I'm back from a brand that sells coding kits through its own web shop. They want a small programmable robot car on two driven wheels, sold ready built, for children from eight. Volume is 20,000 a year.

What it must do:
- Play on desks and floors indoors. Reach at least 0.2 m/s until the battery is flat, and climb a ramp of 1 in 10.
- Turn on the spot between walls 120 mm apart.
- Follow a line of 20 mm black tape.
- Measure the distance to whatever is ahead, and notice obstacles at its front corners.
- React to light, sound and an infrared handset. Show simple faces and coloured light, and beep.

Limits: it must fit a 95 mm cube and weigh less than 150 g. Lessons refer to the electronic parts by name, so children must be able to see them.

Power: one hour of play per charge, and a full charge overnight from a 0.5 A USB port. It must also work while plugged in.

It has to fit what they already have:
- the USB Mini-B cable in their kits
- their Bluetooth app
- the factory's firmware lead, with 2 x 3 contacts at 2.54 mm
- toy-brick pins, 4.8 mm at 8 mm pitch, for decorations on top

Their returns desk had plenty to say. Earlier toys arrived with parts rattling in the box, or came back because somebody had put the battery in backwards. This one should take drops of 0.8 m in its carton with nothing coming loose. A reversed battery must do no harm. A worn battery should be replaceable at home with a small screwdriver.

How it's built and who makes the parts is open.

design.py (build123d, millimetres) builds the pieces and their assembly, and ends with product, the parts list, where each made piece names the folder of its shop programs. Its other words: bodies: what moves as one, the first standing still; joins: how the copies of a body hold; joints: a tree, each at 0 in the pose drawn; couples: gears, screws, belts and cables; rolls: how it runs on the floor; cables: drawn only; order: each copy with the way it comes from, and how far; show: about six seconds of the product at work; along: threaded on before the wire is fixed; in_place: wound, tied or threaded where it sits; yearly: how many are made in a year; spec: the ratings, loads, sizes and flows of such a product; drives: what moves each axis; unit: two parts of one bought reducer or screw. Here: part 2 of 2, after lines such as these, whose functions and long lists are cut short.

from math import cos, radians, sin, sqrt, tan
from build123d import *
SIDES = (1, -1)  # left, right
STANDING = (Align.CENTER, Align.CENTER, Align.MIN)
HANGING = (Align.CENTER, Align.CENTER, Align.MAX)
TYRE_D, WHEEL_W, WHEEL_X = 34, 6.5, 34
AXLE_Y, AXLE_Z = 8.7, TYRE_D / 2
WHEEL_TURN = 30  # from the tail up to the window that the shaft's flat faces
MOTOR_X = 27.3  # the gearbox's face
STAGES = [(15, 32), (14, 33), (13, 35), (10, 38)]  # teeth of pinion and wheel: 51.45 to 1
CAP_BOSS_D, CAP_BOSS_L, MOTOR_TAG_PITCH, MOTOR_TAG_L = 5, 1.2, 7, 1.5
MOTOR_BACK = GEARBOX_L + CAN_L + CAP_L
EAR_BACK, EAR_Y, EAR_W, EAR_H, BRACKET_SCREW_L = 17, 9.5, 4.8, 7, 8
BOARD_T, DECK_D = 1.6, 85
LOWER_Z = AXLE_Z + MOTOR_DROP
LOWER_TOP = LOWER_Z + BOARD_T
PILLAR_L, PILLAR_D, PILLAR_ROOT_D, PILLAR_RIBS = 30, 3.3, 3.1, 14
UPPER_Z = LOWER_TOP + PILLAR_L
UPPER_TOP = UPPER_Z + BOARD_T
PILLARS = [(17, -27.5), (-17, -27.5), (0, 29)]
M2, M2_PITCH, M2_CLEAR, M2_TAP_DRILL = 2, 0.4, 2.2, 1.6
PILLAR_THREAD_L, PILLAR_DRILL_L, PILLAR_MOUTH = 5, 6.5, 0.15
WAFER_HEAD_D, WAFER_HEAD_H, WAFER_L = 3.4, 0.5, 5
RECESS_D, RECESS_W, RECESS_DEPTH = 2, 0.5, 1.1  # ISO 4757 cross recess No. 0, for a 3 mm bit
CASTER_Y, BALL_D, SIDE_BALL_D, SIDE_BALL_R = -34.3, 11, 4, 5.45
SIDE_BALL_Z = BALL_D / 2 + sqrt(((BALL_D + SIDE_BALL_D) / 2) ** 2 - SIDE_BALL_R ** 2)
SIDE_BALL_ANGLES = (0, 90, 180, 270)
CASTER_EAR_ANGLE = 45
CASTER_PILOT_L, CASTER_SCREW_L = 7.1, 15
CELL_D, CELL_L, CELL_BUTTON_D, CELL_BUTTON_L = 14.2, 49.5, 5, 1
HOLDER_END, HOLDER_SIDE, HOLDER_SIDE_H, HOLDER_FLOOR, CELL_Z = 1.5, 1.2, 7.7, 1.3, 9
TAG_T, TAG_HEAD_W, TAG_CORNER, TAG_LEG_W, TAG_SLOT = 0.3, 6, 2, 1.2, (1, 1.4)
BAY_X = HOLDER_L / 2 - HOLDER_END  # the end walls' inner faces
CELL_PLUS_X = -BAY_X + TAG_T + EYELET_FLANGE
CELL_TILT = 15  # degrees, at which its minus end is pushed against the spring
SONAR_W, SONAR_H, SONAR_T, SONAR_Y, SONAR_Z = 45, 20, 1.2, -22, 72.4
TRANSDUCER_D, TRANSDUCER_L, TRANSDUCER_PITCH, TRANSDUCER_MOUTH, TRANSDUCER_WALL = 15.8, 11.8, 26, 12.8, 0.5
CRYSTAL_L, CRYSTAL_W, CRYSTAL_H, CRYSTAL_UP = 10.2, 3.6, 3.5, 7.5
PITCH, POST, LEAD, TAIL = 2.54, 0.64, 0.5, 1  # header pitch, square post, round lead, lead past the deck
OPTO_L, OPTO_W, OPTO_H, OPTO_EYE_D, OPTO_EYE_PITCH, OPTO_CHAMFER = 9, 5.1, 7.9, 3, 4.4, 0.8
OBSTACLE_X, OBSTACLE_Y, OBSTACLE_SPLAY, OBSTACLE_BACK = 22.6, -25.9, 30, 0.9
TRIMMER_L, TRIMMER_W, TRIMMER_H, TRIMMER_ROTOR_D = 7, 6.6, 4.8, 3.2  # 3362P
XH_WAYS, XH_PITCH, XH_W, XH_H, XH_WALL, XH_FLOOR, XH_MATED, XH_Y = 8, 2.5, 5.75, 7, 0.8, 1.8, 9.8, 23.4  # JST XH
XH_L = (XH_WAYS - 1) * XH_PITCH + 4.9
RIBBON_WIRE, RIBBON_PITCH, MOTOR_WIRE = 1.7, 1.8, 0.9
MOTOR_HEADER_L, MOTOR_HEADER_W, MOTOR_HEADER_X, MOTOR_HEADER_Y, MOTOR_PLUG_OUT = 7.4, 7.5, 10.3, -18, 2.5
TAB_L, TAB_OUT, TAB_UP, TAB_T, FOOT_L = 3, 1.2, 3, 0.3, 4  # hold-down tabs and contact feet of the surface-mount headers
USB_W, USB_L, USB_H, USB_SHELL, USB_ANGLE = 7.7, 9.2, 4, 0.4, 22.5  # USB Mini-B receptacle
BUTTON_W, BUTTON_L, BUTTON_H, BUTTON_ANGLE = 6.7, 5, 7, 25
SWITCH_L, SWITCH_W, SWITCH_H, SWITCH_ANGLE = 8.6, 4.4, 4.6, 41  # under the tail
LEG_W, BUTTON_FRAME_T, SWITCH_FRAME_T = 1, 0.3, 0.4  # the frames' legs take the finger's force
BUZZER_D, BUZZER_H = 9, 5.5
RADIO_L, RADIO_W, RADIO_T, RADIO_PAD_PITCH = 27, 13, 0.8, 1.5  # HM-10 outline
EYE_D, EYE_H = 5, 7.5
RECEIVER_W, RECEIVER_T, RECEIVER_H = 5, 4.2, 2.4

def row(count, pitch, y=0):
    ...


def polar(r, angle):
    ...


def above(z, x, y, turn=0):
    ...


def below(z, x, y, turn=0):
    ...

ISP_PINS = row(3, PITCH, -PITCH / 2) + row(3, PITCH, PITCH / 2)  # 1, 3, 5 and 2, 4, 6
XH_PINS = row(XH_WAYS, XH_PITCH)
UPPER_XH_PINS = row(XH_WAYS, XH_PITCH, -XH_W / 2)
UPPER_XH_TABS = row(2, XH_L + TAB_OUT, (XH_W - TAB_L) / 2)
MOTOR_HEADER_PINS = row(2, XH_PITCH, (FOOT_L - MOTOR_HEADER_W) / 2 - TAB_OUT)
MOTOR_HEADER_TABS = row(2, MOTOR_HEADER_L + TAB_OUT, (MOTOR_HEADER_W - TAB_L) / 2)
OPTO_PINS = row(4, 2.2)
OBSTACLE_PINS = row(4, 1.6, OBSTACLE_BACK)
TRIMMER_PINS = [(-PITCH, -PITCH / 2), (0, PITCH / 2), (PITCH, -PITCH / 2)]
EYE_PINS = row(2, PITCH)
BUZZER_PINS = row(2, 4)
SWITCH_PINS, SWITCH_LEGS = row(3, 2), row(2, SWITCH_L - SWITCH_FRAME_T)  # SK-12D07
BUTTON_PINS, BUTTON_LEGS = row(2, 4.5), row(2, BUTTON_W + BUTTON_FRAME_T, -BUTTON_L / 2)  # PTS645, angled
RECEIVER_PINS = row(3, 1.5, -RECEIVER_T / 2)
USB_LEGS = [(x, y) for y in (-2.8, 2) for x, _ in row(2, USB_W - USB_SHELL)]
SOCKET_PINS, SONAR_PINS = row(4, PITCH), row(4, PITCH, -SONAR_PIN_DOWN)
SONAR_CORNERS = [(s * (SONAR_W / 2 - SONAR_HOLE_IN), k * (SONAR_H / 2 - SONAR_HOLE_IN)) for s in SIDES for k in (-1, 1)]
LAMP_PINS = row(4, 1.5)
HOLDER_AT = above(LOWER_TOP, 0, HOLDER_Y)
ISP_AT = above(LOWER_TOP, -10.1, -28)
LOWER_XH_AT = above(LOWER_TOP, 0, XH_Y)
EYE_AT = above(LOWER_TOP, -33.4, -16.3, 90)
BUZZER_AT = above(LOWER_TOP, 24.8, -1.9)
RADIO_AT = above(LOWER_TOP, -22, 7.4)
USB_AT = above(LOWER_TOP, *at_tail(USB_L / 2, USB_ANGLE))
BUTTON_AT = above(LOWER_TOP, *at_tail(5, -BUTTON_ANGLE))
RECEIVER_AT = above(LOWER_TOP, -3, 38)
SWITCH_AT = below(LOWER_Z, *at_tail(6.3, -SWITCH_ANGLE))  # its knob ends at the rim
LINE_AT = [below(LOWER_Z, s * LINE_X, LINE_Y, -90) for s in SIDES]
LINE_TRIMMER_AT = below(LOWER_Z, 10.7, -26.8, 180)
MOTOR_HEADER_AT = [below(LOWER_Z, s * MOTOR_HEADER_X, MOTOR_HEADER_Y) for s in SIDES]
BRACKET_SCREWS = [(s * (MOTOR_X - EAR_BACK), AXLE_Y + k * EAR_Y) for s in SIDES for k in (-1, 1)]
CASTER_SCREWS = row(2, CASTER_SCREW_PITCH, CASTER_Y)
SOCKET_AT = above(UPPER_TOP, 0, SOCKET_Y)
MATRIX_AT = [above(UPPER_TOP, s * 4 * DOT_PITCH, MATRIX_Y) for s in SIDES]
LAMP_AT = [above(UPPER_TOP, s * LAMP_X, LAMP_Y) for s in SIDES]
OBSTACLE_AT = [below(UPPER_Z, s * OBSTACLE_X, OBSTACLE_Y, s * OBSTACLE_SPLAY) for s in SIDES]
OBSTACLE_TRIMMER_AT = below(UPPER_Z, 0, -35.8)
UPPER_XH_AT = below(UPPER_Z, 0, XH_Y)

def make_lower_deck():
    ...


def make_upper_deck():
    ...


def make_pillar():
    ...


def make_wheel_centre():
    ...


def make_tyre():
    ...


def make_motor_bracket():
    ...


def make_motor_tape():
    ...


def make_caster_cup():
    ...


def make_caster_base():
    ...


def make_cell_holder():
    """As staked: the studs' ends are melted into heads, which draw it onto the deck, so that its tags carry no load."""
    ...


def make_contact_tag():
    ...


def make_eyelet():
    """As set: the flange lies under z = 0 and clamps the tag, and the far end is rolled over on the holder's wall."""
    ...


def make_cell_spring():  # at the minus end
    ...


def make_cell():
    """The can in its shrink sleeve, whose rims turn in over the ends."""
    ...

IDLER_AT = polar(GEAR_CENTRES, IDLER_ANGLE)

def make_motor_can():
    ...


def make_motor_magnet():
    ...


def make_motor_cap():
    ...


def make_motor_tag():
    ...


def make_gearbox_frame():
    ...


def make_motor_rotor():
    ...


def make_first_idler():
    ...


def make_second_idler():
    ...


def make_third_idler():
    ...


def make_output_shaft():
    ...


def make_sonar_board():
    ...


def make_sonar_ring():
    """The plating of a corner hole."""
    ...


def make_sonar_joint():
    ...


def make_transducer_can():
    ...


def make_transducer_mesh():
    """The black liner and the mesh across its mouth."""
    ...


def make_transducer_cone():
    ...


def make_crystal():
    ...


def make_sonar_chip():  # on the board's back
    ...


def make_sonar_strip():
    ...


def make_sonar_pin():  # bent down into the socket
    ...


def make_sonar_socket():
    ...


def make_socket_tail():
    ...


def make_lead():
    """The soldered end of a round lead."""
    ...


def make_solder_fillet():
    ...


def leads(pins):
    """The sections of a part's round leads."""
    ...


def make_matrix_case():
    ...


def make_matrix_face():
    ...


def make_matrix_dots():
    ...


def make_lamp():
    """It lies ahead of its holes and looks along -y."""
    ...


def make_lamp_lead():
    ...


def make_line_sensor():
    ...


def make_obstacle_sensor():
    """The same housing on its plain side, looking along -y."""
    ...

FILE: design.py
def make_obstacle_lead():
    """Out of the housing's back, and bent through the deck."""
    with BuildPart() as lead:
        with BuildSketch(Plane.XZ.offset(OBSTACLE_BACK)):
            with Locations((0, OPTO_W / 2)):
                Circle(LEAD / 2)
        with BuildLine(Plane.YZ):
            FilletPolyline((-OBSTACLE_BACK, OPTO_W / 2), (0, OPTO_W / 2), (0, -BOARD_T - TAIL), radius=0.6)
        sweep()
    return lead.part


def make_trimmer():
    with BuildPart() as trimmer:
        Box(TRIMMER_L, TRIMMER_W, TRIMMER_H, align=STANDING)
        with Locations(*[(x, -TRIMMER_W / 2, 0) for x, _ in row(3, 1.7)]):
            Box(0.9, 0.6, TRIMMER_H - 0.6, align=STANDING, mode=Mode.SUBTRACT)
        with Locations((0, 0, TRIMMER_H)):
            Hole(TRIMMER_ROTOR_D / 2, 1.5)
    return trimmer.part


def make_trimmer_rotor():
    with BuildPart() as rotor:
        with Locations((0, 0, TRIMMER_H)):
            Cylinder(TRIMMER_ROTOR_D / 2, 1.5, align=HANGING)
            with PolarLocations(0, 2, angular_range=180):
                Box(2.4, 0.6, 0.8, align=HANGING, mode=Mode.SUBTRACT)
    return rotor.part


def make_isp_strip():
    """AVR programming header, 2 x 3 at 2.54 mm. Beside the pillar it takes a crimp housing of 7.7 x 5.1; an IDC plug fits until the pillars go on."""
    with BuildPart() as strip:
        with BuildSketch():
            with GridLocations(PITCH - 0.01, 0, 3, 1):
                RectangleRounded(PITCH, 2 * PITCH, 0.4)
            with Locations(*ISP_PINS):
                Rectangle(POST, POST, mode=Mode.SUBTRACT)
        extrude(amount=2.5)
    return strip.part


def make_isp_pin():
    with BuildPart() as pin:
        with Locations((0, 0, -BOARD_T - TAIL)):
            Box(POST, POST, BOARD_T + TAIL + 8.5, align=STANDING)
        chamfer(pin.edges().group_by(Axis.Z)[-1], 0.2)
    return pin.part


def xh_shroud():
    with BuildPart() as shroud:
        Box(XH_L, XH_W, XH_H, align=STANDING)
        with Locations((0, 0, XH_FLOOR)):
            Box(XH_L - 2 * XH_WALL, XH_W - 2 * XH_WALL, XH_H, align=STANDING, mode=Mode.SUBTRACT)
        with Locations(*[(x, -XH_W / 2, XH_H) for x, _ in (XH_PINS[0], XH_PINS[-1])]):  # keyways
            Box(1.4, 2 * XH_WALL, 3.8, align=HANGING, mode=Mode.SUBTRACT)
        with Locations(*[(s * XH_L / 2, -0.8, XH_H) for s in SIDES]):
            Box(2 * XH_WALL, 1, 3.3, align=HANGING, mode=Mode.SUBTRACT)
        with Locations(*[(x, y, XH_FLOOR) for x, y in XH_PINS]):
            Box(POST, POST, 4.5, align=STANDING)
    return shroud.part


def make_lower_header():
    with BuildPart() as header:
        add(xh_shroud())
        extrude(leads(XH_PINS), amount=-BOARD_T - TAIL)
    return header.part


def hold_down_tabs(places):
    """An angle on each flank of a surface-mount header, soldered to a land of its own."""
    with BuildPart() as tabs:
        for s, (x, y) in zip((-1, 1), places):
            with Locations((x, y)):
                Box(TAB_OUT, TAB_L, TAB_T, align=STANDING)
            with Locations((x - s * (TAB_OUT - TAB_T) / 2, y)):
                Box(TAB_T, TAB_L, TAB_UP, align=STANDING)
    return tabs.part


def make_upper_header():  # surface-mounted
    with BuildPart() as header:
        add(xh_shroud())
        with Locations(*UPPER_XH_PINS):
            Box(POST, FOOT_L, TAB_T, align=STANDING)
        add(hold_down_tabs(UPPER_XH_TABS))
    return header.part


def make_ribbon_plug():
    with BuildPart() as plug:
        with Locations((0, 0, XH_FLOOR)):
            Box(XH_L - 2 * XH_WALL - 0.1, XH_W - 2 * XH_WALL - 0.1, XH_MATED - XH_FLOOR, align=STANDING)
        with Locations((0, 0.7, XH_MATED)):  # finger flange
            Box(XH_L, XH_W - 2 * XH_WALL + 1.3, 0.9, align=HANGING)
        with Locations(*[(x, -XH_W / 2 + XH_WALL, XH_H + 1) for x, _ in (XH_PINS[0], XH_PINS[-1])]):  # keys
            Box(1.1, 1.2, 4.5, align=HANGING)
        with Locations(*[(x, y, XH_FLOOR) for x, y in XH_PINS]):
            Box(POST - 0.04, POST - 0.04, 5, align=STANDING, mode=Mode.SUBTRACT)
        with Locations(*[(x, y, XH_MATED) for x, y in XH_PINS]):
            Box(1.9, 2.4, 1.5, align=HANGING, mode=Mode.SUBTRACT)
    return plug.part


def make_motor_header():
    """Two ways, side entry; its mouth faces the tail."""
    with BuildPart() as header:
        Box(MOTOR_HEADER_L, MOTOR_HEADER_W, XH_H, align=STANDING)
        with Locations((0, XH_FLOOR, XH_H / 2)):
            Box(MOTOR_HEADER_L - 2 * XH_WALL, MOTOR_HEADER_W, XH_W - 2 * XH_WALL, mode=Mode.SUBTRACT)
            Box(1.4, MOTOR_HEADER_W, XH_H / 2, align=STANDING, mode=Mode.SUBTRACT)
        with Locations(*[(x, 0, XH_H / 2) for x, _ in row(2, XH_PITCH)]):
            Box(POST, MOTOR_HEADER_W - 2.5, POST)
        with Locations(*MOTOR_HEADER_PINS):
            Box(POST, FOOT_L, TAB_T, align=STANDING)
        add(hold_down_tabs(MOTOR_HEADER_TABS))
    return header.part


def make_motor_plug():
    long = MOTOR_HEADER_W - XH_FLOOR + MOTOR_PLUG_OUT
    with BuildPart() as plug:
        with Locations((0, XH_FLOOR - MOTOR_HEADER_W / 2 + long / 2, XH_H / 2)):
            Box(MOTOR_HEADER_L - 2 * XH_WALL - 0.1, long, XH_W - 2 * XH_WALL - 0.1)
            Box(1.1, long, XH_H / 2 - 0.5, align=STANDING)
        with Locations(*[(x, 0, XH_H / 2) for x, _ in row(2, XH_PITCH)]):
            Box(POST - 0.04, MOTOR_HEADER_W - 2, POST - 0.04, mode=Mode.SUBTRACT)
    return plug.part


def usb_section(inset):
    with BuildSketch(Plane.XZ) as section:
        side = [(USB_W / 2 - 0.5 - inset, inset), (USB_W / 2 - 0.5 - inset, 1.3 + inset / 2), (USB_W / 2 - inset, 1.9 + inset / 2), (USB_W / 2 - inset, USB_H - inset)]
        Polygon(*side, *[(-x, z) for x, z in side[::-1]], align=None)
        fillet(section.vertices().group_by(Axis.Y)[-1], 0.7 - inset)
    return section.sketch


def make_usb_shell():
    with BuildPart() as shell:
        extrude(usb_section(0), amount=USB_L / 2, both=True)
        with Locations(*[(x, y, 2.2) for x, y in USB_LEGS]):
            Box(USB_SHELL, 0.8, 2.2 + BOARD_T + 0.5, align=HANGING)
        extrude(usb_section(USB_SHELL), amount=USB_L / 2, both=True, mode=Mode.SUBTRACT)
        with Locations((0, 0, USB_H)):  # the gaps round its latch springs
            with GridLocations(3.6, 0, 2, 1):
                Box(0.9, 4.5, 2 * USB_SHELL, mode=Mode.SUBTRACT)
        with Locations((0, USB_L / 2 - 2, USB_H / 2 + 0.4)):  # the plug's detents
            Box(USB_W, 0.6, 0.8, mode=Mode.SUBTRACT)
    return shell.part


def make_usb_insert():
    with BuildPart() as insert:
        extrude(Pos(0, -USB_L / 2 + 1.25, 0) * usb_section(USB_SHELL), amount=1.25, both=True)
        with Locations((0, -0.5, USB_H / 2 + 0.3)):
            Box(5.1, USB_L - 2, 1.2)
    return insert.part


def make_button():
    with BuildPart() as button:
        Box(BUTTON_W, BUTTON_L, BUTTON_H, align=STANDING)
        with Locations(Plane((0, BUTTON_L / 2, 4), z_dir=(0, 1, 0))):  # plunger
            Cone(1.75, 1.55, 2.5, align=STANDING)
        with Locations((0, -BUTTON_L / 2, 3)):
            Box(2.6, 0.6, 2.6, mode=Mode.SUBTRACT)
        extrude(leads(BUTTON_PINS), amount=-BOARD_T - TAIL)
        with Locations(*[(x, y - LEG_W / 2, 0) for x, y in BUTTON_LEGS]):  # the frame's cheeks
            Box(BUTTON_FRAME_T, BUTTON_L + LEG_W / 2, BUTTON_H / 2, align=(Align.CENTER, Align.MIN, Align.MIN))
        with Locations(*BUTTON_LEGS):
            Box(BUTTON_FRAME_T, LEG_W, BOARD_T + TAIL, align=HANGING)
    return button.part


def make_switch():
    with BuildPart() as switch:
        Box(SWITCH_L, SWITCH_W, SWITCH_H, align=STANDING)
        with Locations((0, SWITCH_W / 2, SWITCH_H / 2)):
            Box(4, 2, 2, mode=Mode.SUBTRACT)
        with Locations(*SWITCH_LEGS):
            Box(SWITCH_FRAME_T, LEG_W, BOARD_T + TAIL, align=HANGING)
    return switch.part


def make_switch_slider():
    with BuildPart() as slider:
        with Locations((1, SWITCH_W / 2 - 1, SWITCH_H / 2)):
            Box(2, 5, 2, align=(Align.CENTER, Align.MIN, Align.CENTER))
    return slider.part


def make_buzzer():
    with BuildPart() as buzzer:
        Cylinder(BUZZER_D / 2, BUZZER_H, align=STANDING)
        fillet(buzzer.edges().group_by(Axis.Z)[-1], 0.3)
        with Locations((0, 0, BUZZER_H)):
            Hole(0.9, 1.5)
        extrude(leads(BUZZER_PINS), amount=-BOARD_T - TAIL)
    return buzzer.part


def make_light_sensor():
    """A phototransistor in a black sleeve."""
    with BuildPart() as eye:
        with BuildSketch(Plane.XZ):
            Polygon((0, 0), (EYE_D / 2 + 0.5, 0), (EYE_D / 2 + 0.5, 1), (EYE_D / 2, 1.6), (EYE_D / 2, EYE_H - 0.8), (EYE_D / 2 - 0.7, EYE_H),
                    (1, EYE_H), (0.8, EYE_H + 1.3), (0, EYE_H + 1.5), align=None)
        revolve(axis=Axis.Z)
        extrude(leads(EYE_PINS), amount=-BOARD_T - TAIL)
    return eye.part


def make_receiver():
    with BuildPart() as receiver:
        Box(RECEIVER_W, RECEIVER_T, RECEIVER_H, align=STANDING)
        with Locations((0, 0, RECEIVER_H)):
            Sphere(1.6)
        with Locations(*RECEIVER_PINS):
            Box(LEAD, 2, LEAD / 2, align=STANDING)
    return receiver.part


RADIO_PADS = [(s * RADIO_W / 2, RADIO_L / 2 - 1.8 - i * RADIO_PAD_PITCH) for s in SIDES for i in range(13)[::-s]]  # from the antenna, and back to it


def make_radio_board():
    with BuildPart() as board:
        Box(RADIO_W, RADIO_L, RADIO_T, align=STANDING)
        with Locations(*RADIO_PADS):  # castellated pads
            Hole(0.35)
    return board.part


def make_radio_chip():
    with BuildPart() as chip:
        with Locations((0, 5.5, RADIO_T)):
            Box(6, 6, 0.9, align=STANDING)
    return chip.part


def make_radio_crystal():
    with BuildPart() as crystal:
        with Locations((0, -1.5, RADIO_T)):
            Box(3.2, 2.5, 0.8, align=STANDING)
    return crystal.part


def make_radio_antenna():
    with BuildPart() as antenna:
        with BuildSketch(Plane.XY.offset(RADIO_T)):
            with Locations((0, -RADIO_L / 2 + 3.2)):
                Rectangle(11.5, 4.5)
                for k, (x, _) in enumerate(row(7, 1.55)):
                    with Locations((x, 0.5 * (-1) ** k)):
                        Rectangle(1.05, 4.5, mode=Mode.SUBTRACT)
        extrude(amount=0.1)
    return antenna.part


# ======== Screws and balls, bought
def screw(d, length, head_d, head_h, crown, tip):
    with BuildPart() as body:
        Cylinder(head_d / 2, head_h, align=STANDING)
        fillet(body.edges().group_by(Axis.Z)[-1], crown)
        Cylinder(d / 2, length - tip, align=HANGING)
        with Locations((0, 0, tip - length)):
            Cone(max(d / 2 - tip, 0.2), d / 2, tip, align=HANGING)
        for plane in (Plane.XZ, Plane.YZ):  # cross recess
            with BuildSketch(plane):
                Polygon((RECESS_D / 2, head_h), (-RECESS_D / 2, head_h), (-RECESS_W / 2, head_h - RECESS_DEPTH), (RECESS_W / 2, head_h - RECESS_DEPTH), align=None)
            extrude(amount=RECESS_W / 2, both=True, mode=Mode.SUBTRACT)
    return body.part


def make_pan_screw():
    return screw(M2, BRACKET_SCREW_L, 3.8, 1.6, 0.8, 1.6)


def make_caster_screw():
    return screw(M2, CASTER_SCREW_L, 3.8, 1.6, 0.8, 1.6)


def make_wafer_screw():
    return screw(M2, WAFER_L, WAFER_HEAD_D, WAFER_HEAD_H, 0.2, 0.25)


def ball(d):
    with BuildPart() as body:
        Sphere(d / 2)
    return body.part


def make_ball():
    return ball(BALL_D)


def make_side_ball():
    return ball(SIDE_BALL_D)


# ======== Places of the sub-assemblies
MOTOR_AT = [Location(Plane((s * MOTOR_X, AXLE_Y, AXLE_Z), x_dir=(0, s, 0), z_dir=(s, 0, 0))) for s in SIDES]
BRACKET_AT = [Location(Plane((s * MOTOR_X, AXLE_Y, LOWER_Z), x_dir=(s, 0, 0), z_dir=(0, 0, -1))) for s in SIDES]
SHAFT_AT = [at * Rot(0, 0, WHEEL_TURN) for at in MOTOR_AT]
WHEEL_AT = [at * Pos(0, 0, WHEEL_X - MOTOR_X) for at in SHAFT_AT]
CONTACT_AT = [HOLDER_AT * Location(Plane((s * (BAY_X - TAG_T), 0, CELL_Z), x_dir=(0, s, 0), z_dir=(s, 0, 0))) for s in SIDES]
CASTER_AT = above(0, 0, CASTER_Y, -CASTER_EAR_ANGLE)
CELL_AT = HOLDER_AT * Location((CELL_PLUS_X, 0, CELL_Z), (0, 90, 0))
SONAR_AT = Location((0, SONAR_Y, SONAR_Z), (90, 0, 0))
TRANSDUCER_AT = [SONAR_AT * Pos(s * TRANSDUCER_PITCH / 2, 0) for s in SIDES]
TRIMMER_AT = [LINE_TRIMMER_AT, OBSTACLE_TRIMMER_AT]


def each(places, pins):
    return [at * Pos(x, y) for at in places for x, y in pins]


SHOWN_LEADS = each(LINE_AT, OPTO_PINS) + each(TRIMMER_AT, TRIMMER_PINS) + each([SWITCH_AT], SWITCH_PINS) + each(OBSTACLE_AT, OBSTACLE_PINS)

if __name__ == "__main__":
    pillar, wheel_centre, tyre, bracket = make_pillar(), make_wheel_centre(), make_tyre(), make_motor_bracket()
    tape, tag, eyelet, side_ball = make_motor_tape(), make_contact_tag(), make_eyelet(), make_side_ball()
    can, magnet, cap, motor_tag, frame = make_motor_can(), make_motor_magnet(), make_motor_cap(), make_motor_tag(), make_gearbox_frame()
    rotor, first, second, third, shaft = make_motor_rotor(), make_first_idler(), make_second_idler(), make_third_idler(), make_output_shaft()
    transducer, mesh, cone, chip, sonar_pin = make_transducer_can(), make_transducer_mesh(), make_transducer_cone(), make_sonar_chip(), make_sonar_pin()
    case, face, dots, lamp, lamp_lead = make_matrix_case(), make_matrix_face(), make_matrix_dots(), make_lamp(), make_lamp_lead()
    line_sensor, obstacle_sensor, trimmer, trimmer_rotor = make_line_sensor(), make_obstacle_sensor(), make_trimmer(), make_trimmer_rotor()
    lead, solder, isp_pin, ribbon_plug = make_lead(), make_solder_fillet(), make_isp_pin(), make_ribbon_plug()
    motor_header, motor_plug, socket_tail = make_motor_header(), make_motor_plug(), make_socket_tail()
    pan_screw, caster_screw, wafer_screw = make_pan_screw(), make_caster_screw(), make_wafer_screw()
    obstacle_lead, sonar_joint, sonar_ring = make_obstacle_lead(), make_sonar_joint(), make_sonar_ring()
    assembly = Compound(children=[
        Location((0, 0, LOWER_Z)) * make_lower_deck(),  # Lower deck-1
        Location((0, 0, UPPER_Z)) * make_upper_deck(),  # Upper deck-1
        *[Location((x, y, LOWER_TOP + PILLAR_L / 2)) * pillar for x, y in PILLARS],  # Pillar
        *[at * wheel_centre for at in WHEEL_AT],  # Wheel centre
        *[at * tyre for at in WHEEL_AT],  # Tyre
        *[at * bracket for at in BRACKET_AT],  # Motor bracket
        *[at * tape for at in BRACKET_AT],  # Motor tape
        CASTER_AT * make_caster_cup(),  # Caster cup-1
        CASTER_AT * make_caster_base(),  # Caster base-1
        CASTER_AT * Pos(0, 0, BALL_D / 2) * make_ball(),  # Caster ball-1
        *[CASTER_AT * Pos(*polar(SIDE_BALL_R, a), SIDE_BALL_Z) * side_ball for a in SIDE_BALL_ANGLES],  # Side ball
        HOLDER_AT * make_cell_holder(),  # Cell holder-1
        *[at * tag for at in CONTACT_AT],  # Contact tag
        *[at * eyelet for at in CONTACT_AT],  # Eyelet
        CELL_AT * Pos(0, 0, CELL_L) * make_cell_spring(),  # Cell spring-1
        CELL_AT * make_cell(),  # Cell-1
        *[at * can for at in MOTOR_AT],  # Motor can
        *[at * Rot(0, 0, a) * magnet for at in MOTOR_AT for a in (0, 180)],  # Motor magnet
        *[at * cap for at in MOTOR_AT],  # Motor end cap
        *[at * Rot(0, 0, a) * motor_tag for at in MOTOR_AT for a in (0, 180)],  # Motor tag
        *[at * frame for at in MOTOR_AT],  # Gearbox frame
        *[at * rotor for at in MOTOR_AT],  # Motor rotor
        *[at * Pos(*IDLER_AT) * first for at in MOTOR_AT],  # First idler
        *[at * second for at in MOTOR_AT],  # Second idler
        *[at * Pos(*IDLER_AT) * third for at in MOTOR_AT],  # Third idler
        *[at * shaft for at in SHAFT_AT],  # Output shaft
        SONAR_AT * make_sonar_board(),  # Sonar board-1
        *[at * transducer for at in TRANSDUCER_AT],  # Transducer can
        *[at * mesh for at in TRANSDUCER_AT],  # Transducer mesh
        *[at * cone for at in TRANSDUCER_AT],  # Transducer cone
        SONAR_AT * Pos(0, CRYSTAL_UP) * make_crystal(),  # Sonar crystal-1
        *[SONAR_AT * below(-SONAR_T, x, y) * chip for x, y in row(3, 17.6)],  # Sonar chip
        SONAR_AT * make_sonar_strip(),  # Sonar pin strip-1
        *[at * sonar_pin for at in each([SONAR_AT], SONAR_PINS)],  # Sonar pin
        *[at * sonar_joint for at in each([SONAR_AT], SONAR_PINS)],  # Sonar joint
        *[at * sonar_ring for at in each([SONAR_AT], SONAR_CORNERS)],  # Sonar hole ring
        SOCKET_AT * make_sonar_socket(),  # Sonar socket-1
        *[at * socket_tail for at in each([SOCKET_AT], SOCKET_PINS)],  # Socket tail
        *[at * case for at in MATRIX_AT],  # Matrix case
        *[at * face for at in MATRIX_AT],  # Matrix face
        *[at * dots for at in MATRIX_AT],  # Matrix dots
        *[at * lamp for at in LAMP_AT],  # Lamp
        *[at * lamp_lead for at in each(LAMP_AT, LAMP_PINS)],  # Lamp lead
        *[at * obstacle_sensor for at in OBSTACLE_AT],  # Obstacle sensor
        *[at * obstacle_lead for at in each(OBSTACLE_AT, OBSTACLE_PINS)],  # Obstacle sensor lead
        *[at * line_sensor for at in LINE_AT],  # Line sensor
        *[at * lead for at in each(LINE_AT, OPTO_PINS)],  # Line sensor lead
        *[at * trimmer for at in TRIMMER_AT],  # Trimmer
        *[at * trimmer_rotor for at in TRIMMER_AT],  # Trimmer rotor
        *[at * lead for at in each(TRIMMER_AT, TRIMMER_PINS)],  # Trimmer lead
        SWITCH_AT * make_switch(),  # Power switch-1
        SWITCH_AT * make_switch_slider(),  # Switch slider-1
        *[at * lead for at in each([SWITCH_AT], SWITCH_PINS)],  # Switch lead
        *[at * below(-BOARD_T, 0, 0) * solder for at in SHOWN_LEADS],  # Solder fillet
        ISP_AT * make_isp_strip(),  # Programming header-1
        *[at * isp_pin for at in each([ISP_AT], ISP_PINS)],  # Programming pin
        LOWER_XH_AT * make_lower_header(),  # Lower header-1
        UPPER_XH_AT * make_upper_header(),  # Upper header-1
        *[at * ribbon_plug for at in (LOWER_XH_AT, UPPER_XH_AT)],  # Ribbon plug
        *[at * motor_header for at in MOTOR_HEADER_AT],  # Motor header
        *[at * motor_plug for at in MOTOR_HEADER_AT],  # Motor plug
        USB_AT * make_usb_shell(),  # USB socket-1
        USB_AT * make_usb_insert(),  # USB insert-1
        BUTTON_AT * make_button(),  # Button-1
        BUZZER_AT * make_buzzer(),  # Buzzer-1
        EYE_AT * make_light_sensor(),  # Light sensor-1
        RECEIVER_AT * make_receiver(),  # Infrared receiver-1
        RADIO_AT * make_radio_board(),  # Radio module-1
        RADIO_AT * make_radio_chip(),  # Radio chip-1
        RADIO_AT * make_radio_crystal(),  # Radio crystal-1
        RADIO_AT * make_radio_antenna(),  # Radio antenna-1
        *[above(LOWER_TOP, x, y) * pan_screw for x, y in BRACKET_SCREWS],  # Bracket screw
        *[above(LOWER_TOP, x, y) * caster_screw for x, y in CASTER_SCREWS],  # Caster screw
        *[below(LOWER_Z, x, y) * wafer_screw for x, y in PILLARS],  # Deck screw
        *[above(UPPER_TOP, x, y) * wafer_screw for x, y in PILLARS],  # Deck screw
    ])


# ======== The product
def copies(name, *numbers):
    return [f"{name}-{n}" for n in numbers]


def upto(name, count):
    return copies(name, *range(1, count + 1))


def unit(name, **parts):
    """The parts of one bought unit: finish, material and grams of each."""
    return {part.replace("_", " "): {"bought": name, "finish": finish, "material": material, "grams": grams} for part, (finish, material, grams) in parts.items()}


def thread(male, z0, z1):
    return {"male": male, "d": M2, "pitch": M2_PITCH, "from": [0, 0, z0], "to": [0, 0, z1]}


BLACK, WHITE, TIN = "black plastic", "white plastic", "chrome"
PIECES = {
    "Lower deck": {"folder": "lower_deck", "material": "FR4", "finish": WHITE},
    "Upper deck": {"folder": "upper_deck", "material": "FR4", "finish": WHITE},
    "Pillar": {"folder": "pillar", "material": "brass C360", "finish": "brass",
               "threads": [thread(False, s * PILLAR_L / 2, s * (PILLAR_L / 2 - PILLAR_THREAD_L)) for s in SIDES]},
    "Wheel centre": {"folder": "wheel_centre", "material": "ABS", "finish": WHITE},
    "Tyre": {"folder": "tyre", "material": "rubber NR", "finish": "black rubber"},
    "Motor bracket": {"folder": "motor_bracket", "material": "ABS", "finish": "clear"},
    "Caster cup": {"folder": "caster_cup", "material": "acetal (POM)", "finish": WHITE},
    "Caster base": {"folder": "caster_base", "material": "acetal (POM)", "finish": BLACK},
    "Cell holder": {"folder": "cell_holder", "material": "ABS", "finish": BLACK, "set": True},
    "Contact tag": {"folder": "contact_tag", "material": "brass C260", "finish": "nickel"},
    "Eyelet": {"folder": "eyelet", "material": "brass C260", "finish": "brass", "set": True},
    "Cell spring": {"folder": "cell_spring", "material": "spring steel", "finish": "nickel"},
    "Caster ball": {"bought": f"BALL {BALL_D}"},
    "Side ball": {"bought": f"BALL {SIDE_BALL_D}"},
    "Motor tape": {"bought": "polyester insulating tape 12 x 0.2, cut to 24", "finish": WHITE, "material": "PET", "grams": 0.07},
    "Bracket screw": {"bought": f"TAPPING 2x{BRACKET_SCREW_L}"},
    "Caster screw": {"bought": f"TAPPING 2x{CASTER_SCREW_L}"},

    "Deck screw": {"bought": "wafer-head screw M2 x 5, cross recess, with nylon locking patch", "finish": "blackened steel", "material": "steel", "grams": 0.15,
                   "threads": [thread(True, 0, -WAFER_L)]},
    **unit("lithium-ion cell 14500, 3.7 V 800 mAh", Cell=("#1250b8 plastic", "steel", 19.5)),
    **unit("DC motor N20, 6 V, 0.36 A at stall, with 51:1 spur gearbox",
           Motor_can=("zinc steel", "steel", 2.2), Motor_magnet=("dark grey plastic", "ferrite", 0.5), Motor_end_cap=(BLACK, "PA6", 0.2), Motor_tag=(TIN, "brass", 0.006),
           Gearbox_frame=("brass", "brass", 2.8), Motor_rotor=("copper", "steel", 2.2), First_idler=("brass", "brass", 0.15), Second_idler=("steel", "steel", 0.13),
           Third_idler=("steel", "steel", 0.15), Output_shaft=("steel", "steel", 0.85)),
    **unit("ultrasonic ranging module HC-SR04, 5 V 15 mA",
           Sonar_board=("#16306e paint", "FR4", 2.2), Transducer_can=("aluminium", "aluminium", 1.3), Transducer_mesh=(BLACK, "ABS", 0.7), Transducer_cone=("aluminium", "aluminium", 0.4),
           Sonar_crystal=(TIN, "steel", 0.5), Sonar_chip=(BLACK, "epoxy", 0.15), Sonar_pin_strip=(BLACK, "PBT", 0.1), Sonar_pin=(TIN, "brass", 0.05),
           Sonar_joint=(TIN, "tin", 0.006), Sonar_hole_ring=(TIN, "copper", 0.005)),
    **unit("pin socket 1 x 4, 2.54 mm", Sonar_socket=(BLACK, "PBT", 0.35), Socket_tail=(TIN, "brass", 0.009)),
    **unit("LED dot matrix 8 x 8, 20 mm, red, common cathode", Matrix_case=(WHITE, "PPO", 2.8), Matrix_face=(BLACK, "PPO", 0.1), Matrix_dots=("#b9b4b8 plastic", "epoxy", 0.3)),
    **unit("addressable RGB LED lamp 10 mm, 5 V 60 mA", Lamp=("clear", "epoxy", 1.1), Lamp_lead=(TIN, "brass", 0.03)),
    **unit("reflective infrared sensor, side-looking, 20 mA", Obstacle_sensor=(BLACK, "PC", 0.47), Obstacle_sensor_lead=(TIN, "brass", 0.009)),
    **unit("reflective infrared sensor, 20 mA", Line_sensor=(BLACK, "PC", 0.45), Line_sensor_lead=(TIN, "brass", 0.004)),
    **unit("trimmer 3362P, 10 k", Trimmer=("#1b55c4 plastic", "PBT", 0.35), Trimmer_rotor=(WHITE, "PA6", 0.02), Trimmer_lead=(TIN, "brass", 0.004)),
    **unit("slide switch SK-12D07, SPDT, side knob, 50 V 0.3 A", Power_switch=(TIN, "steel", 0.5), Switch_slider=(BLACK, "PA6", 0.03), Switch_lead=(TIN, "brass", 0.004)),
    **unit("lead-free solder SAC305", Solder_fillet=(TIN, "tin", 0.003)),
    **unit("pin header 2 x 3, 2.54 mm", Programming_header=(BLACK, "PBT", 0.12), Programming_pin=(TIN, "brass", 0.04)),
    **unit("JST XH header, 8 ways, through-hole, 3 A", Lower_header=(WHITE, "PA6", 0.8)),
    **unit("XH header, 8 ways, surface-mount with hold-down tabs, 3 A", Upper_header=(WHITE, "PA6", 0.8)),
    **unit("JST XH plug, 8 ways, crimped on the flat cable", Ribbon_plug=(WHITE, "PA6", 0.9)),
    **unit("wire-to-board header, 2 ways, 2.5 mm, side entry, surface-mount with hold-down tabs, 3 A", Motor_header=(WHITE, "PA6", 0.3)),
    **unit("wire-to-board plug, 2 ways, 2.5 mm, crimped", Motor_plug=(WHITE, "PA6", 0.2)),
    **unit("USB Mini-B socket", USB_socket=(TIN, "steel", 0.6), USB_insert=(BLACK, "PBT", 0.15)),
    **unit("tactile push button PTS645, side plunger, 12 V 50 mA", Button=(BLACK, "PA6", 0.4)),
    **unit("magnetic buzzer 9 mm, 5 V 42 ohm", Buzzer=(BLACK, "PPO", 0.8)),
    **unit("light sensor, 3 mm phototransistor in a 5 mm sleeve", Light_sensor=(BLACK, "epoxy", 0.3)),
    **unit("infrared receiver 38 kHz, 5 V", Infrared_receiver=(BLACK, "epoxy", 0.3)),
    **unit("Bluetooth 4 serial module HM-10, 3.3 V", Radio_module=("#1d4a3c paint", "FR4", 0.6), Radio_chip=(BLACK, "epoxy", 0.1), Radio_crystal=(TIN, "steel", 0.03), Radio_antenna=("brass", "copper", 0.01)),
}

LOWER, UPPER = "Lower deck-1", "Upper deck-1"
NAMES = {1: "left", 2: "right"}
UP, DOWN = [0, 0, 1], [0, 0, -1]
TRAIN = ["Output shaft", "Third idler", "Second idler", "First idler", "Motor rotor"]  # from the wheel back to the motor
TRAIN_JOINTS = ["wheel", "third idler", "second idler", "first idler", "rotor"]


def gearmotor(n):
    return [f"{part}-{n}" for part in ("Motor can", "Motor end cap", "Gearbox frame", *TRAIN)] + copies("Motor magnet", 2 * n - 1, 2 * n) + copies("Motor tag", 2 * n - 1, 2 * n)


def put(what, way=UP, travel=20, **more):
    return {"put": what if isinstance(what, list) else [what], "from": way, "travel": travel, **more}


def nth(name, n, count):
    return copies(name, *range((n - 1) * count + 1, n * count + 1))


def point(place, *xyz):
    return list((place * Pos(*xyz)).position)


def ribbon_wire(k):
    """One core of the flat cable: up out of the lower plug, in a loop behind the cell, and up into the upper plug."""
    x, close = XH_PINS[k][0], row(XH_WAYS, RIBBON_PITCH)[k][0]
    loop = [((x + close) / 2, 21, 36.8, -1, 0), (close, 15.5, 32.5, -1, -0.9), (close, 8, 29.8, -1, 0), (close, -2, 35.5, -1, 1), (close, -4.5, 40.5, 0, 1),
            (close, 0.5, 43.6, 1, 0), (close, 12, 41.8, 1, -0.1), ((x + close) / 2, 20.5, 41, 1, 0)]
    return {"d": RIBBON_WIRE, "finish": "#b9bfd0 plastic", "through": [
        ["frame", [x, XH_Y, LOWER_TOP + XH_MATED - 1], UP], *[["frame", [px, y, z], [0, dy, dz]] for px, y, z, dy, dz in loop], ["frame", [x, XH_Y, UPPER_Z - XH_MATED + 1], UP]]}


def motor_wire(s, k):
    """From the front (k = -1) or rear (k = 1) tag, between the two motors, to the plug."""
    tip, z = MOTOR_X - MOTOR_BACK - MOTOR_TAG_L, LOWER_Z - XH_H / 2
    lane = [["frame", [s * 1, AXLE_Y, AXLE_Z - 1], [0, -1, -0.2]], ["frame", [s * 1.5, -2, AXLE_Z - 2], [s * 0.2, -1, 0]]] if k > 0 else [["frame", [s * 3.5, -3, z], [s * 0.4, -1, 0]]]
    return {"d": MOTOR_WIRE, "finish": "red plastic" if k < 0 else "black plastic", "through": [
        ["frame", [s * tip, AXLE_Y + k * MOTOR_TAG_PITCH / 2, AXLE_Z], [-s * 0.4 * (k > 0), -1, 0]], *lane,
        ["frame", [s * (MOTOR_HEADER_X - k * XH_PITCH / 2), MOTOR_HEADER_Y + MOTOR_HEADER_W / 2 + MOTOR_PLUG_OUT, z], [0, -1, 0]]]}


ON_LOWER = [["Programming header-1", *upto("Programming pin", 6)], ["Lower header-1"], ["USB socket-1", "USB insert-1"], ["Button-1"], ["Buzzer-1"], ["Light sensor-1"],
            ["Infrared receiver-1"], ["Radio module-1", "Radio chip-1", "Radio crystal-1", "Radio antenna-1"]]
UNDER_LOWER = [*[[f"Line sensor-{n}", *nth("Line sensor lead", n, 4)] for n in NAMES], ["Trimmer-1", "Trimmer rotor-1", *nth("Trimmer lead", 1, 3)],
               ["Power switch-1", "Switch slider-1", *upto("Switch lead", 3)], ["Motor header-1"], ["Motor header-2"]]
ON_UPPER = [["Sonar socket-1", *upto("Socket tail", 4)], *[[f"Matrix {part}-{n}" for part in ("case", "face", "dots")] for n in NAMES],
            *[[*nth("Lamp lead", n, 4), f"Lamp-{n}"] for n in NAMES]]
UNDER_UPPER = [*[[*nth("Obstacle sensor lead", n, 4), f"Obstacle sensor-{n}"] for n in NAMES],
               ["Trimmer-2", "Trimmer rotor-2", *nth("Trimmer lead", 2, 3)], ["Upper header-1"]]
LOWER_FILLETS, UPPER_FILLETS = copies("Solder fillet", *range(1, 12), 15, 16, 17), copies("Solder fillet", 12, 13, 14, *range(18, 26))
SONAR = ["Sonar board-1", *upto("Transducer can", 2), *upto("Transducer mesh", 2), *upto("Transducer cone", 2), "Sonar crystal-1", *upto("Sonar chip", 3),
         "Sonar pin strip-1", *upto("Sonar pin", 4), *upto("Sonar joint", 4), *upto("Sonar hole ring", 4)]
OUT = {n: [s, 0, 0] for n, s in zip(NAMES, SIDES)}

product = {
    "name": "Two-wheel programmable robot car",
    "yearly": 20000,
    "pieces": PIECES,
    "bodies": {
        "frame": [LOWER],
        **{f"{side} wheel": [f"Output shaft-{n}", f"Wheel centre-{n}", f"Tyre-{n}"] for n, side in NAMES.items()},
        **{f"{side} {joint}": [f"{part}-{n}"] for n, side in NAMES.items() for joint, part in zip(TRAIN_JOINTS[1:], TRAIN[1:])},
        "caster ball": ["Caster ball-1"],
    },
    "joins": [
        *[[parts[0], LOWER, "solder"] for parts in ON_LOWER + UNDER_LOWER],
        *[[parts[0], UPPER, "solder"] for parts in ON_UPPER + UNDER_UPPER],
        *[[lead, LOWER, "solder"] for lead in LOWER_FILLETS + upto("Programming pin", 6) + upto("Contact tag", 2)],
        *[[lead, UPPER, "solder"] for lead in UPPER_FILLETS + upto("Socket tail", 4) + copies("Lamp lead", 2, 3, 4, 6, 7, 8) + copies("Obstacle sensor lead", 2, 3, 4, 6, 7, 8)],
        *[[f"Obstacle sensor-{n}", UPPER, "glue"] for n in NAMES],  # they meet obstacles first, so each is bedded on a dot of epoxy
        # Each matrix comes cast in epoxy as one block
        *[[f"Matrix {part}-{n}", f"Matrix case-{n}", "glue"] for n in NAMES for part in ("face", "dots")],
        *[[f"Motor tape-{n}", f"Motor can-{n}", "glue"] for n in NAMES],
        *[[f"Motor bracket-{n}", f"Gearbox frame-{n}", "press"] for n in NAMES],
        ["Caster base-1", "Caster cup-1", "press"],
        *[[f"Wheel centre-{n}", f"Output shaft-{n}", "press"] for n in NAMES],
        *[[f"Tyre-{n}", f"Wheel centre-{n}", "press"] for n in NAMES],  # stretched over the bead
        *[[f"Eyelet-{n}", "Cell holder-1", "stake"] for n in NAMES],
        ["Cell holder-1", LOWER, "stake"], ["Cell-1", "Cell holder-1", "snap"], ["Cell spring-1", "Contact tag-1", "solder"],
        # Plugs and pins are held by the friction of their contact springs, and pull out by hand
        *[[f"Motor plug-{n}", f"Motor header-{n}", "press"] for n in NAMES],
        ["Ribbon plug-1", "Lower header-1", "press"], ["Ribbon plug-2", "Upper header-1", "press"],
        *[[pin, "Sonar socket-1", "press"] for pin in upto("Sonar pin", 4)],
    ],
    "joints": [
        *[{"name": f"{side} {joint}", "type": "hinge", "on": "frame", "moves": f"{side} {joint}", "at": point(MOTOR_AT[n - 1], *(IDLER_AT if k % 2 else (0, 0))), "axis": [1, 0, 0]}
          for n, side in NAMES.items() for k, joint in enumerate(TRAIN_JOINTS)],
        {"name": "caster", "type": "ball", "on": "frame", "moves": "caster ball", "at": [0, CASTER_Y, BALL_D / 2], "axis": [1, 0, 0]},
    ],
    "couples": [{"follows": f"{side} {TRAIN_JOINTS[k + 1]}", "drive": f"{side} {TRAIN_JOINTS[k]}", "ratio": -wheel / pinion, "between": [f"{TRAIN[k + 1]}-{n}", f"{TRAIN[k]}-{n}"], "unit": True}
                for n, side in NAMES.items() for k, (pinion, wheel) in enumerate(STAGES[::-1])],
    # At 3.7 V each gearmotor gives 150 rpm unloaded (0.27 m/s) and 0.03 N m at stall.
    # The firmware ramps the bridge's pulse width, 0.15 s from rest to full speed and 0.3 s for a reversal: 1.8 m/s2, where the caster would lift at 4.1
    "drives": [{"joint": f"{side} wheel", "by": [f"Gearbox frame-{n}", f"Output shaft-{n}"], "rated": 0.008, "peak": 0.03, "speed": 900, "brake": False} for n, side in NAMES.items()],
    "rolls": {"along": [0, -1, 0], "wheels": [["left wheel", "Tyre-1"], ["right wheel", "Tyre-2"], ["caster.turn", "Caster ball-1"]]},
    # Rails. VBUS: USB socket, 5 V, feeds only the BQ24074 charger, which takes 0.5 A at most. Its power path serves the robot first and charges
    #     the cell with the rest (0.3 A at most, ending at 0.03 A or after 6 h); the cell makes up a greater load.
    #   VBAT: the cell, 3 to 4.2 V, behind a 2 A resettable fuse and its DW01A protection, which trips at about 2.5 A.
    #   VSYS: the charger's output: the cell, or 4.4 V on USB. VSW: VSYS behind the AO3401A (4 A) that the slide switch turns on, so that off is off on USB too.
    #     VSW gives 0.6 A in play (1.3 h), 0.95 A with everything lit (0.85 h), and 1.4 A with everything lit and both motors stalled on a flat cell.
    #     The firmware dims matrix and lamps to 0.13 A together, which brings everything lit down to 0.7 A (1.1 h).
    #   +5V: MT3608 step-up from VSW (choke and diode for 2 A), 0.5 A at most. Upper deck 0.36 A: matrix 0.18 through 100 ohm a segment, lamps 0.12,
    #     emitters 0.04, ranging module 0.02. Lower deck 0.14 A: emitters 0.04, buzzer 0.035, controller and USB bridge 0.025, line lamps 0.015, +3V3 0.025.
    #   +3V3: MCP1700 from +5V, for the radio, the microphone and its amplifier.
    # Motors: each on one half of the DRV8847 bridge (VSW; 2.7 to 18 V, 0.7 A), by a red and a black wire and a two-way plug. They stall at 0.2 A,
    #   and the bridge chops at 0.24 A. It brakes by shorting the winding; there are no encoders. The slide switch stops the drives.
    # Lower deck, by tracks to the ATmega328P: line sensors through an LM393; light sensor, and microphone through an LMV321 (gain 101), on analogue inputs;
    #   infrared receiver, button and buzzer on a pin each; radio and USB bridge on the serial port, each through a diode.
    # Upper deck, by the eight-core flat cable: +5V and GND; CLK and DIN for the matrix's TM1640; RGB for the two chained lamps;
    #   SONAR for the ranging module's trigger and echo; OBST_L and OBST_R from the obstacle sensors' LM393.
    "cables": [*[ribbon_wire(k) for k in range(XH_WAYS)], *[motor_wire(s, k) for s in SIDES for k in (-1, 1)]],
    "order": [
        {"put": [LOWER]},
        *[put(parts) for parts in ON_LOWER], *[put(parts, DOWN) for parts in UNDER_LOWER],
        {"put": LOWER_FILLETS, "in_place": "poured"},
        # The spring is soft soldered to its tag on a centring pin, before either comes near the holder's plastic
        {"group": "minus contact", "steps": [{"put": ["Contact tag-1"]}, put("Cell spring-1", OUT[2], 6)]},
        {"group": "holder", "steps": [
            {"put": ["Cell holder-1"]}, put("@minus contact"), put("Contact tag-2"), *[put(f"Eyelet-{n}", OUT[3 - n], 8) for n in NAMES]]},
        put("@holder"),
        # Each motor is pushed into its bracket, which then goes up on its pegs
        *[step for n, side in NAMES.items() for step in (
            {"group": f"{side} drive", "steps": [{"put": [f"Motor bracket-{n}"]}, put(gearmotor(n)), put(f"Motor tape-{n}")]},
            put(f"@{side} drive", DOWN), put(nth("Bracket screw", n, 2)))],
        put(upto("Motor plug", 2), [0, 1, 0], 6.5),
        {"group": "caster", "steps": [
            {"put": ["Caster cup-1"]}, put("Caster ball-1"),
            *[{"put": [f"Side ball-{k + 1}"], "path": [[*polar(-0.85, a - CASTER_EAR_ANGLE), 0.9], [0, 0, 12]]} for k, a in enumerate(SIDE_BALL_ANGLES)],
            put("Caster base-1")]},
        put("@caster", DOWN), put(upto("Caster screw", 2)),
        *[step for n, side in NAMES.items() for step in (
            {"group": f"{side} wheel", "steps": [{"put": [f"Wheel centre-{n}"]}, put(f"Tyre-{n}", OUT[n], 10)]}, put(f"@{side} wheel", OUT[n], 15))],
        # The cell goes in from above, minus end first against the spring, and swings down past the lips. It is charged in place, and changed with the upper deck off
        put("Cell-1", turn={"at": point(CELL_AT, 0, 0, CELL_L), "axis": [0, 1, 0], "angle": CELL_TILT}),
        put(upto("Pillar", 3)), put(upto("Deck screw", 3), DOWN),
        put("Ribbon plug-1"),
        {"group": "upper deck", "steps": [
            {"put": [UPPER]}, *[put(parts) for parts in ON_UPPER], *[put(parts, DOWN) for parts in UNDER_UPPER],
            {"put": UPPER_FILLETS, "in_place": "poured"}, put("Ribbon plug-2", DOWN)]},
        put("@upper deck"), put(copies("Deck screw", 4, 5, 6)), put(SONAR),
    ],
    "show": [{"light": True, "seconds": 0.5}, {"move": {"roll": 240}, "seconds": 1.8}, {"move": {"roll": 140}, "seconds": 1},
             {"move": {"roll": 240}, "seconds": 1}, {"move": {"roll": 0}, "seconds": 1.8}],
    "spec": {"size": [DECK_D, DECK_D, SONAR_Z + SONAR_H / 2], "grams": 135, "volts": 3.7, "run_hours": 1},
}
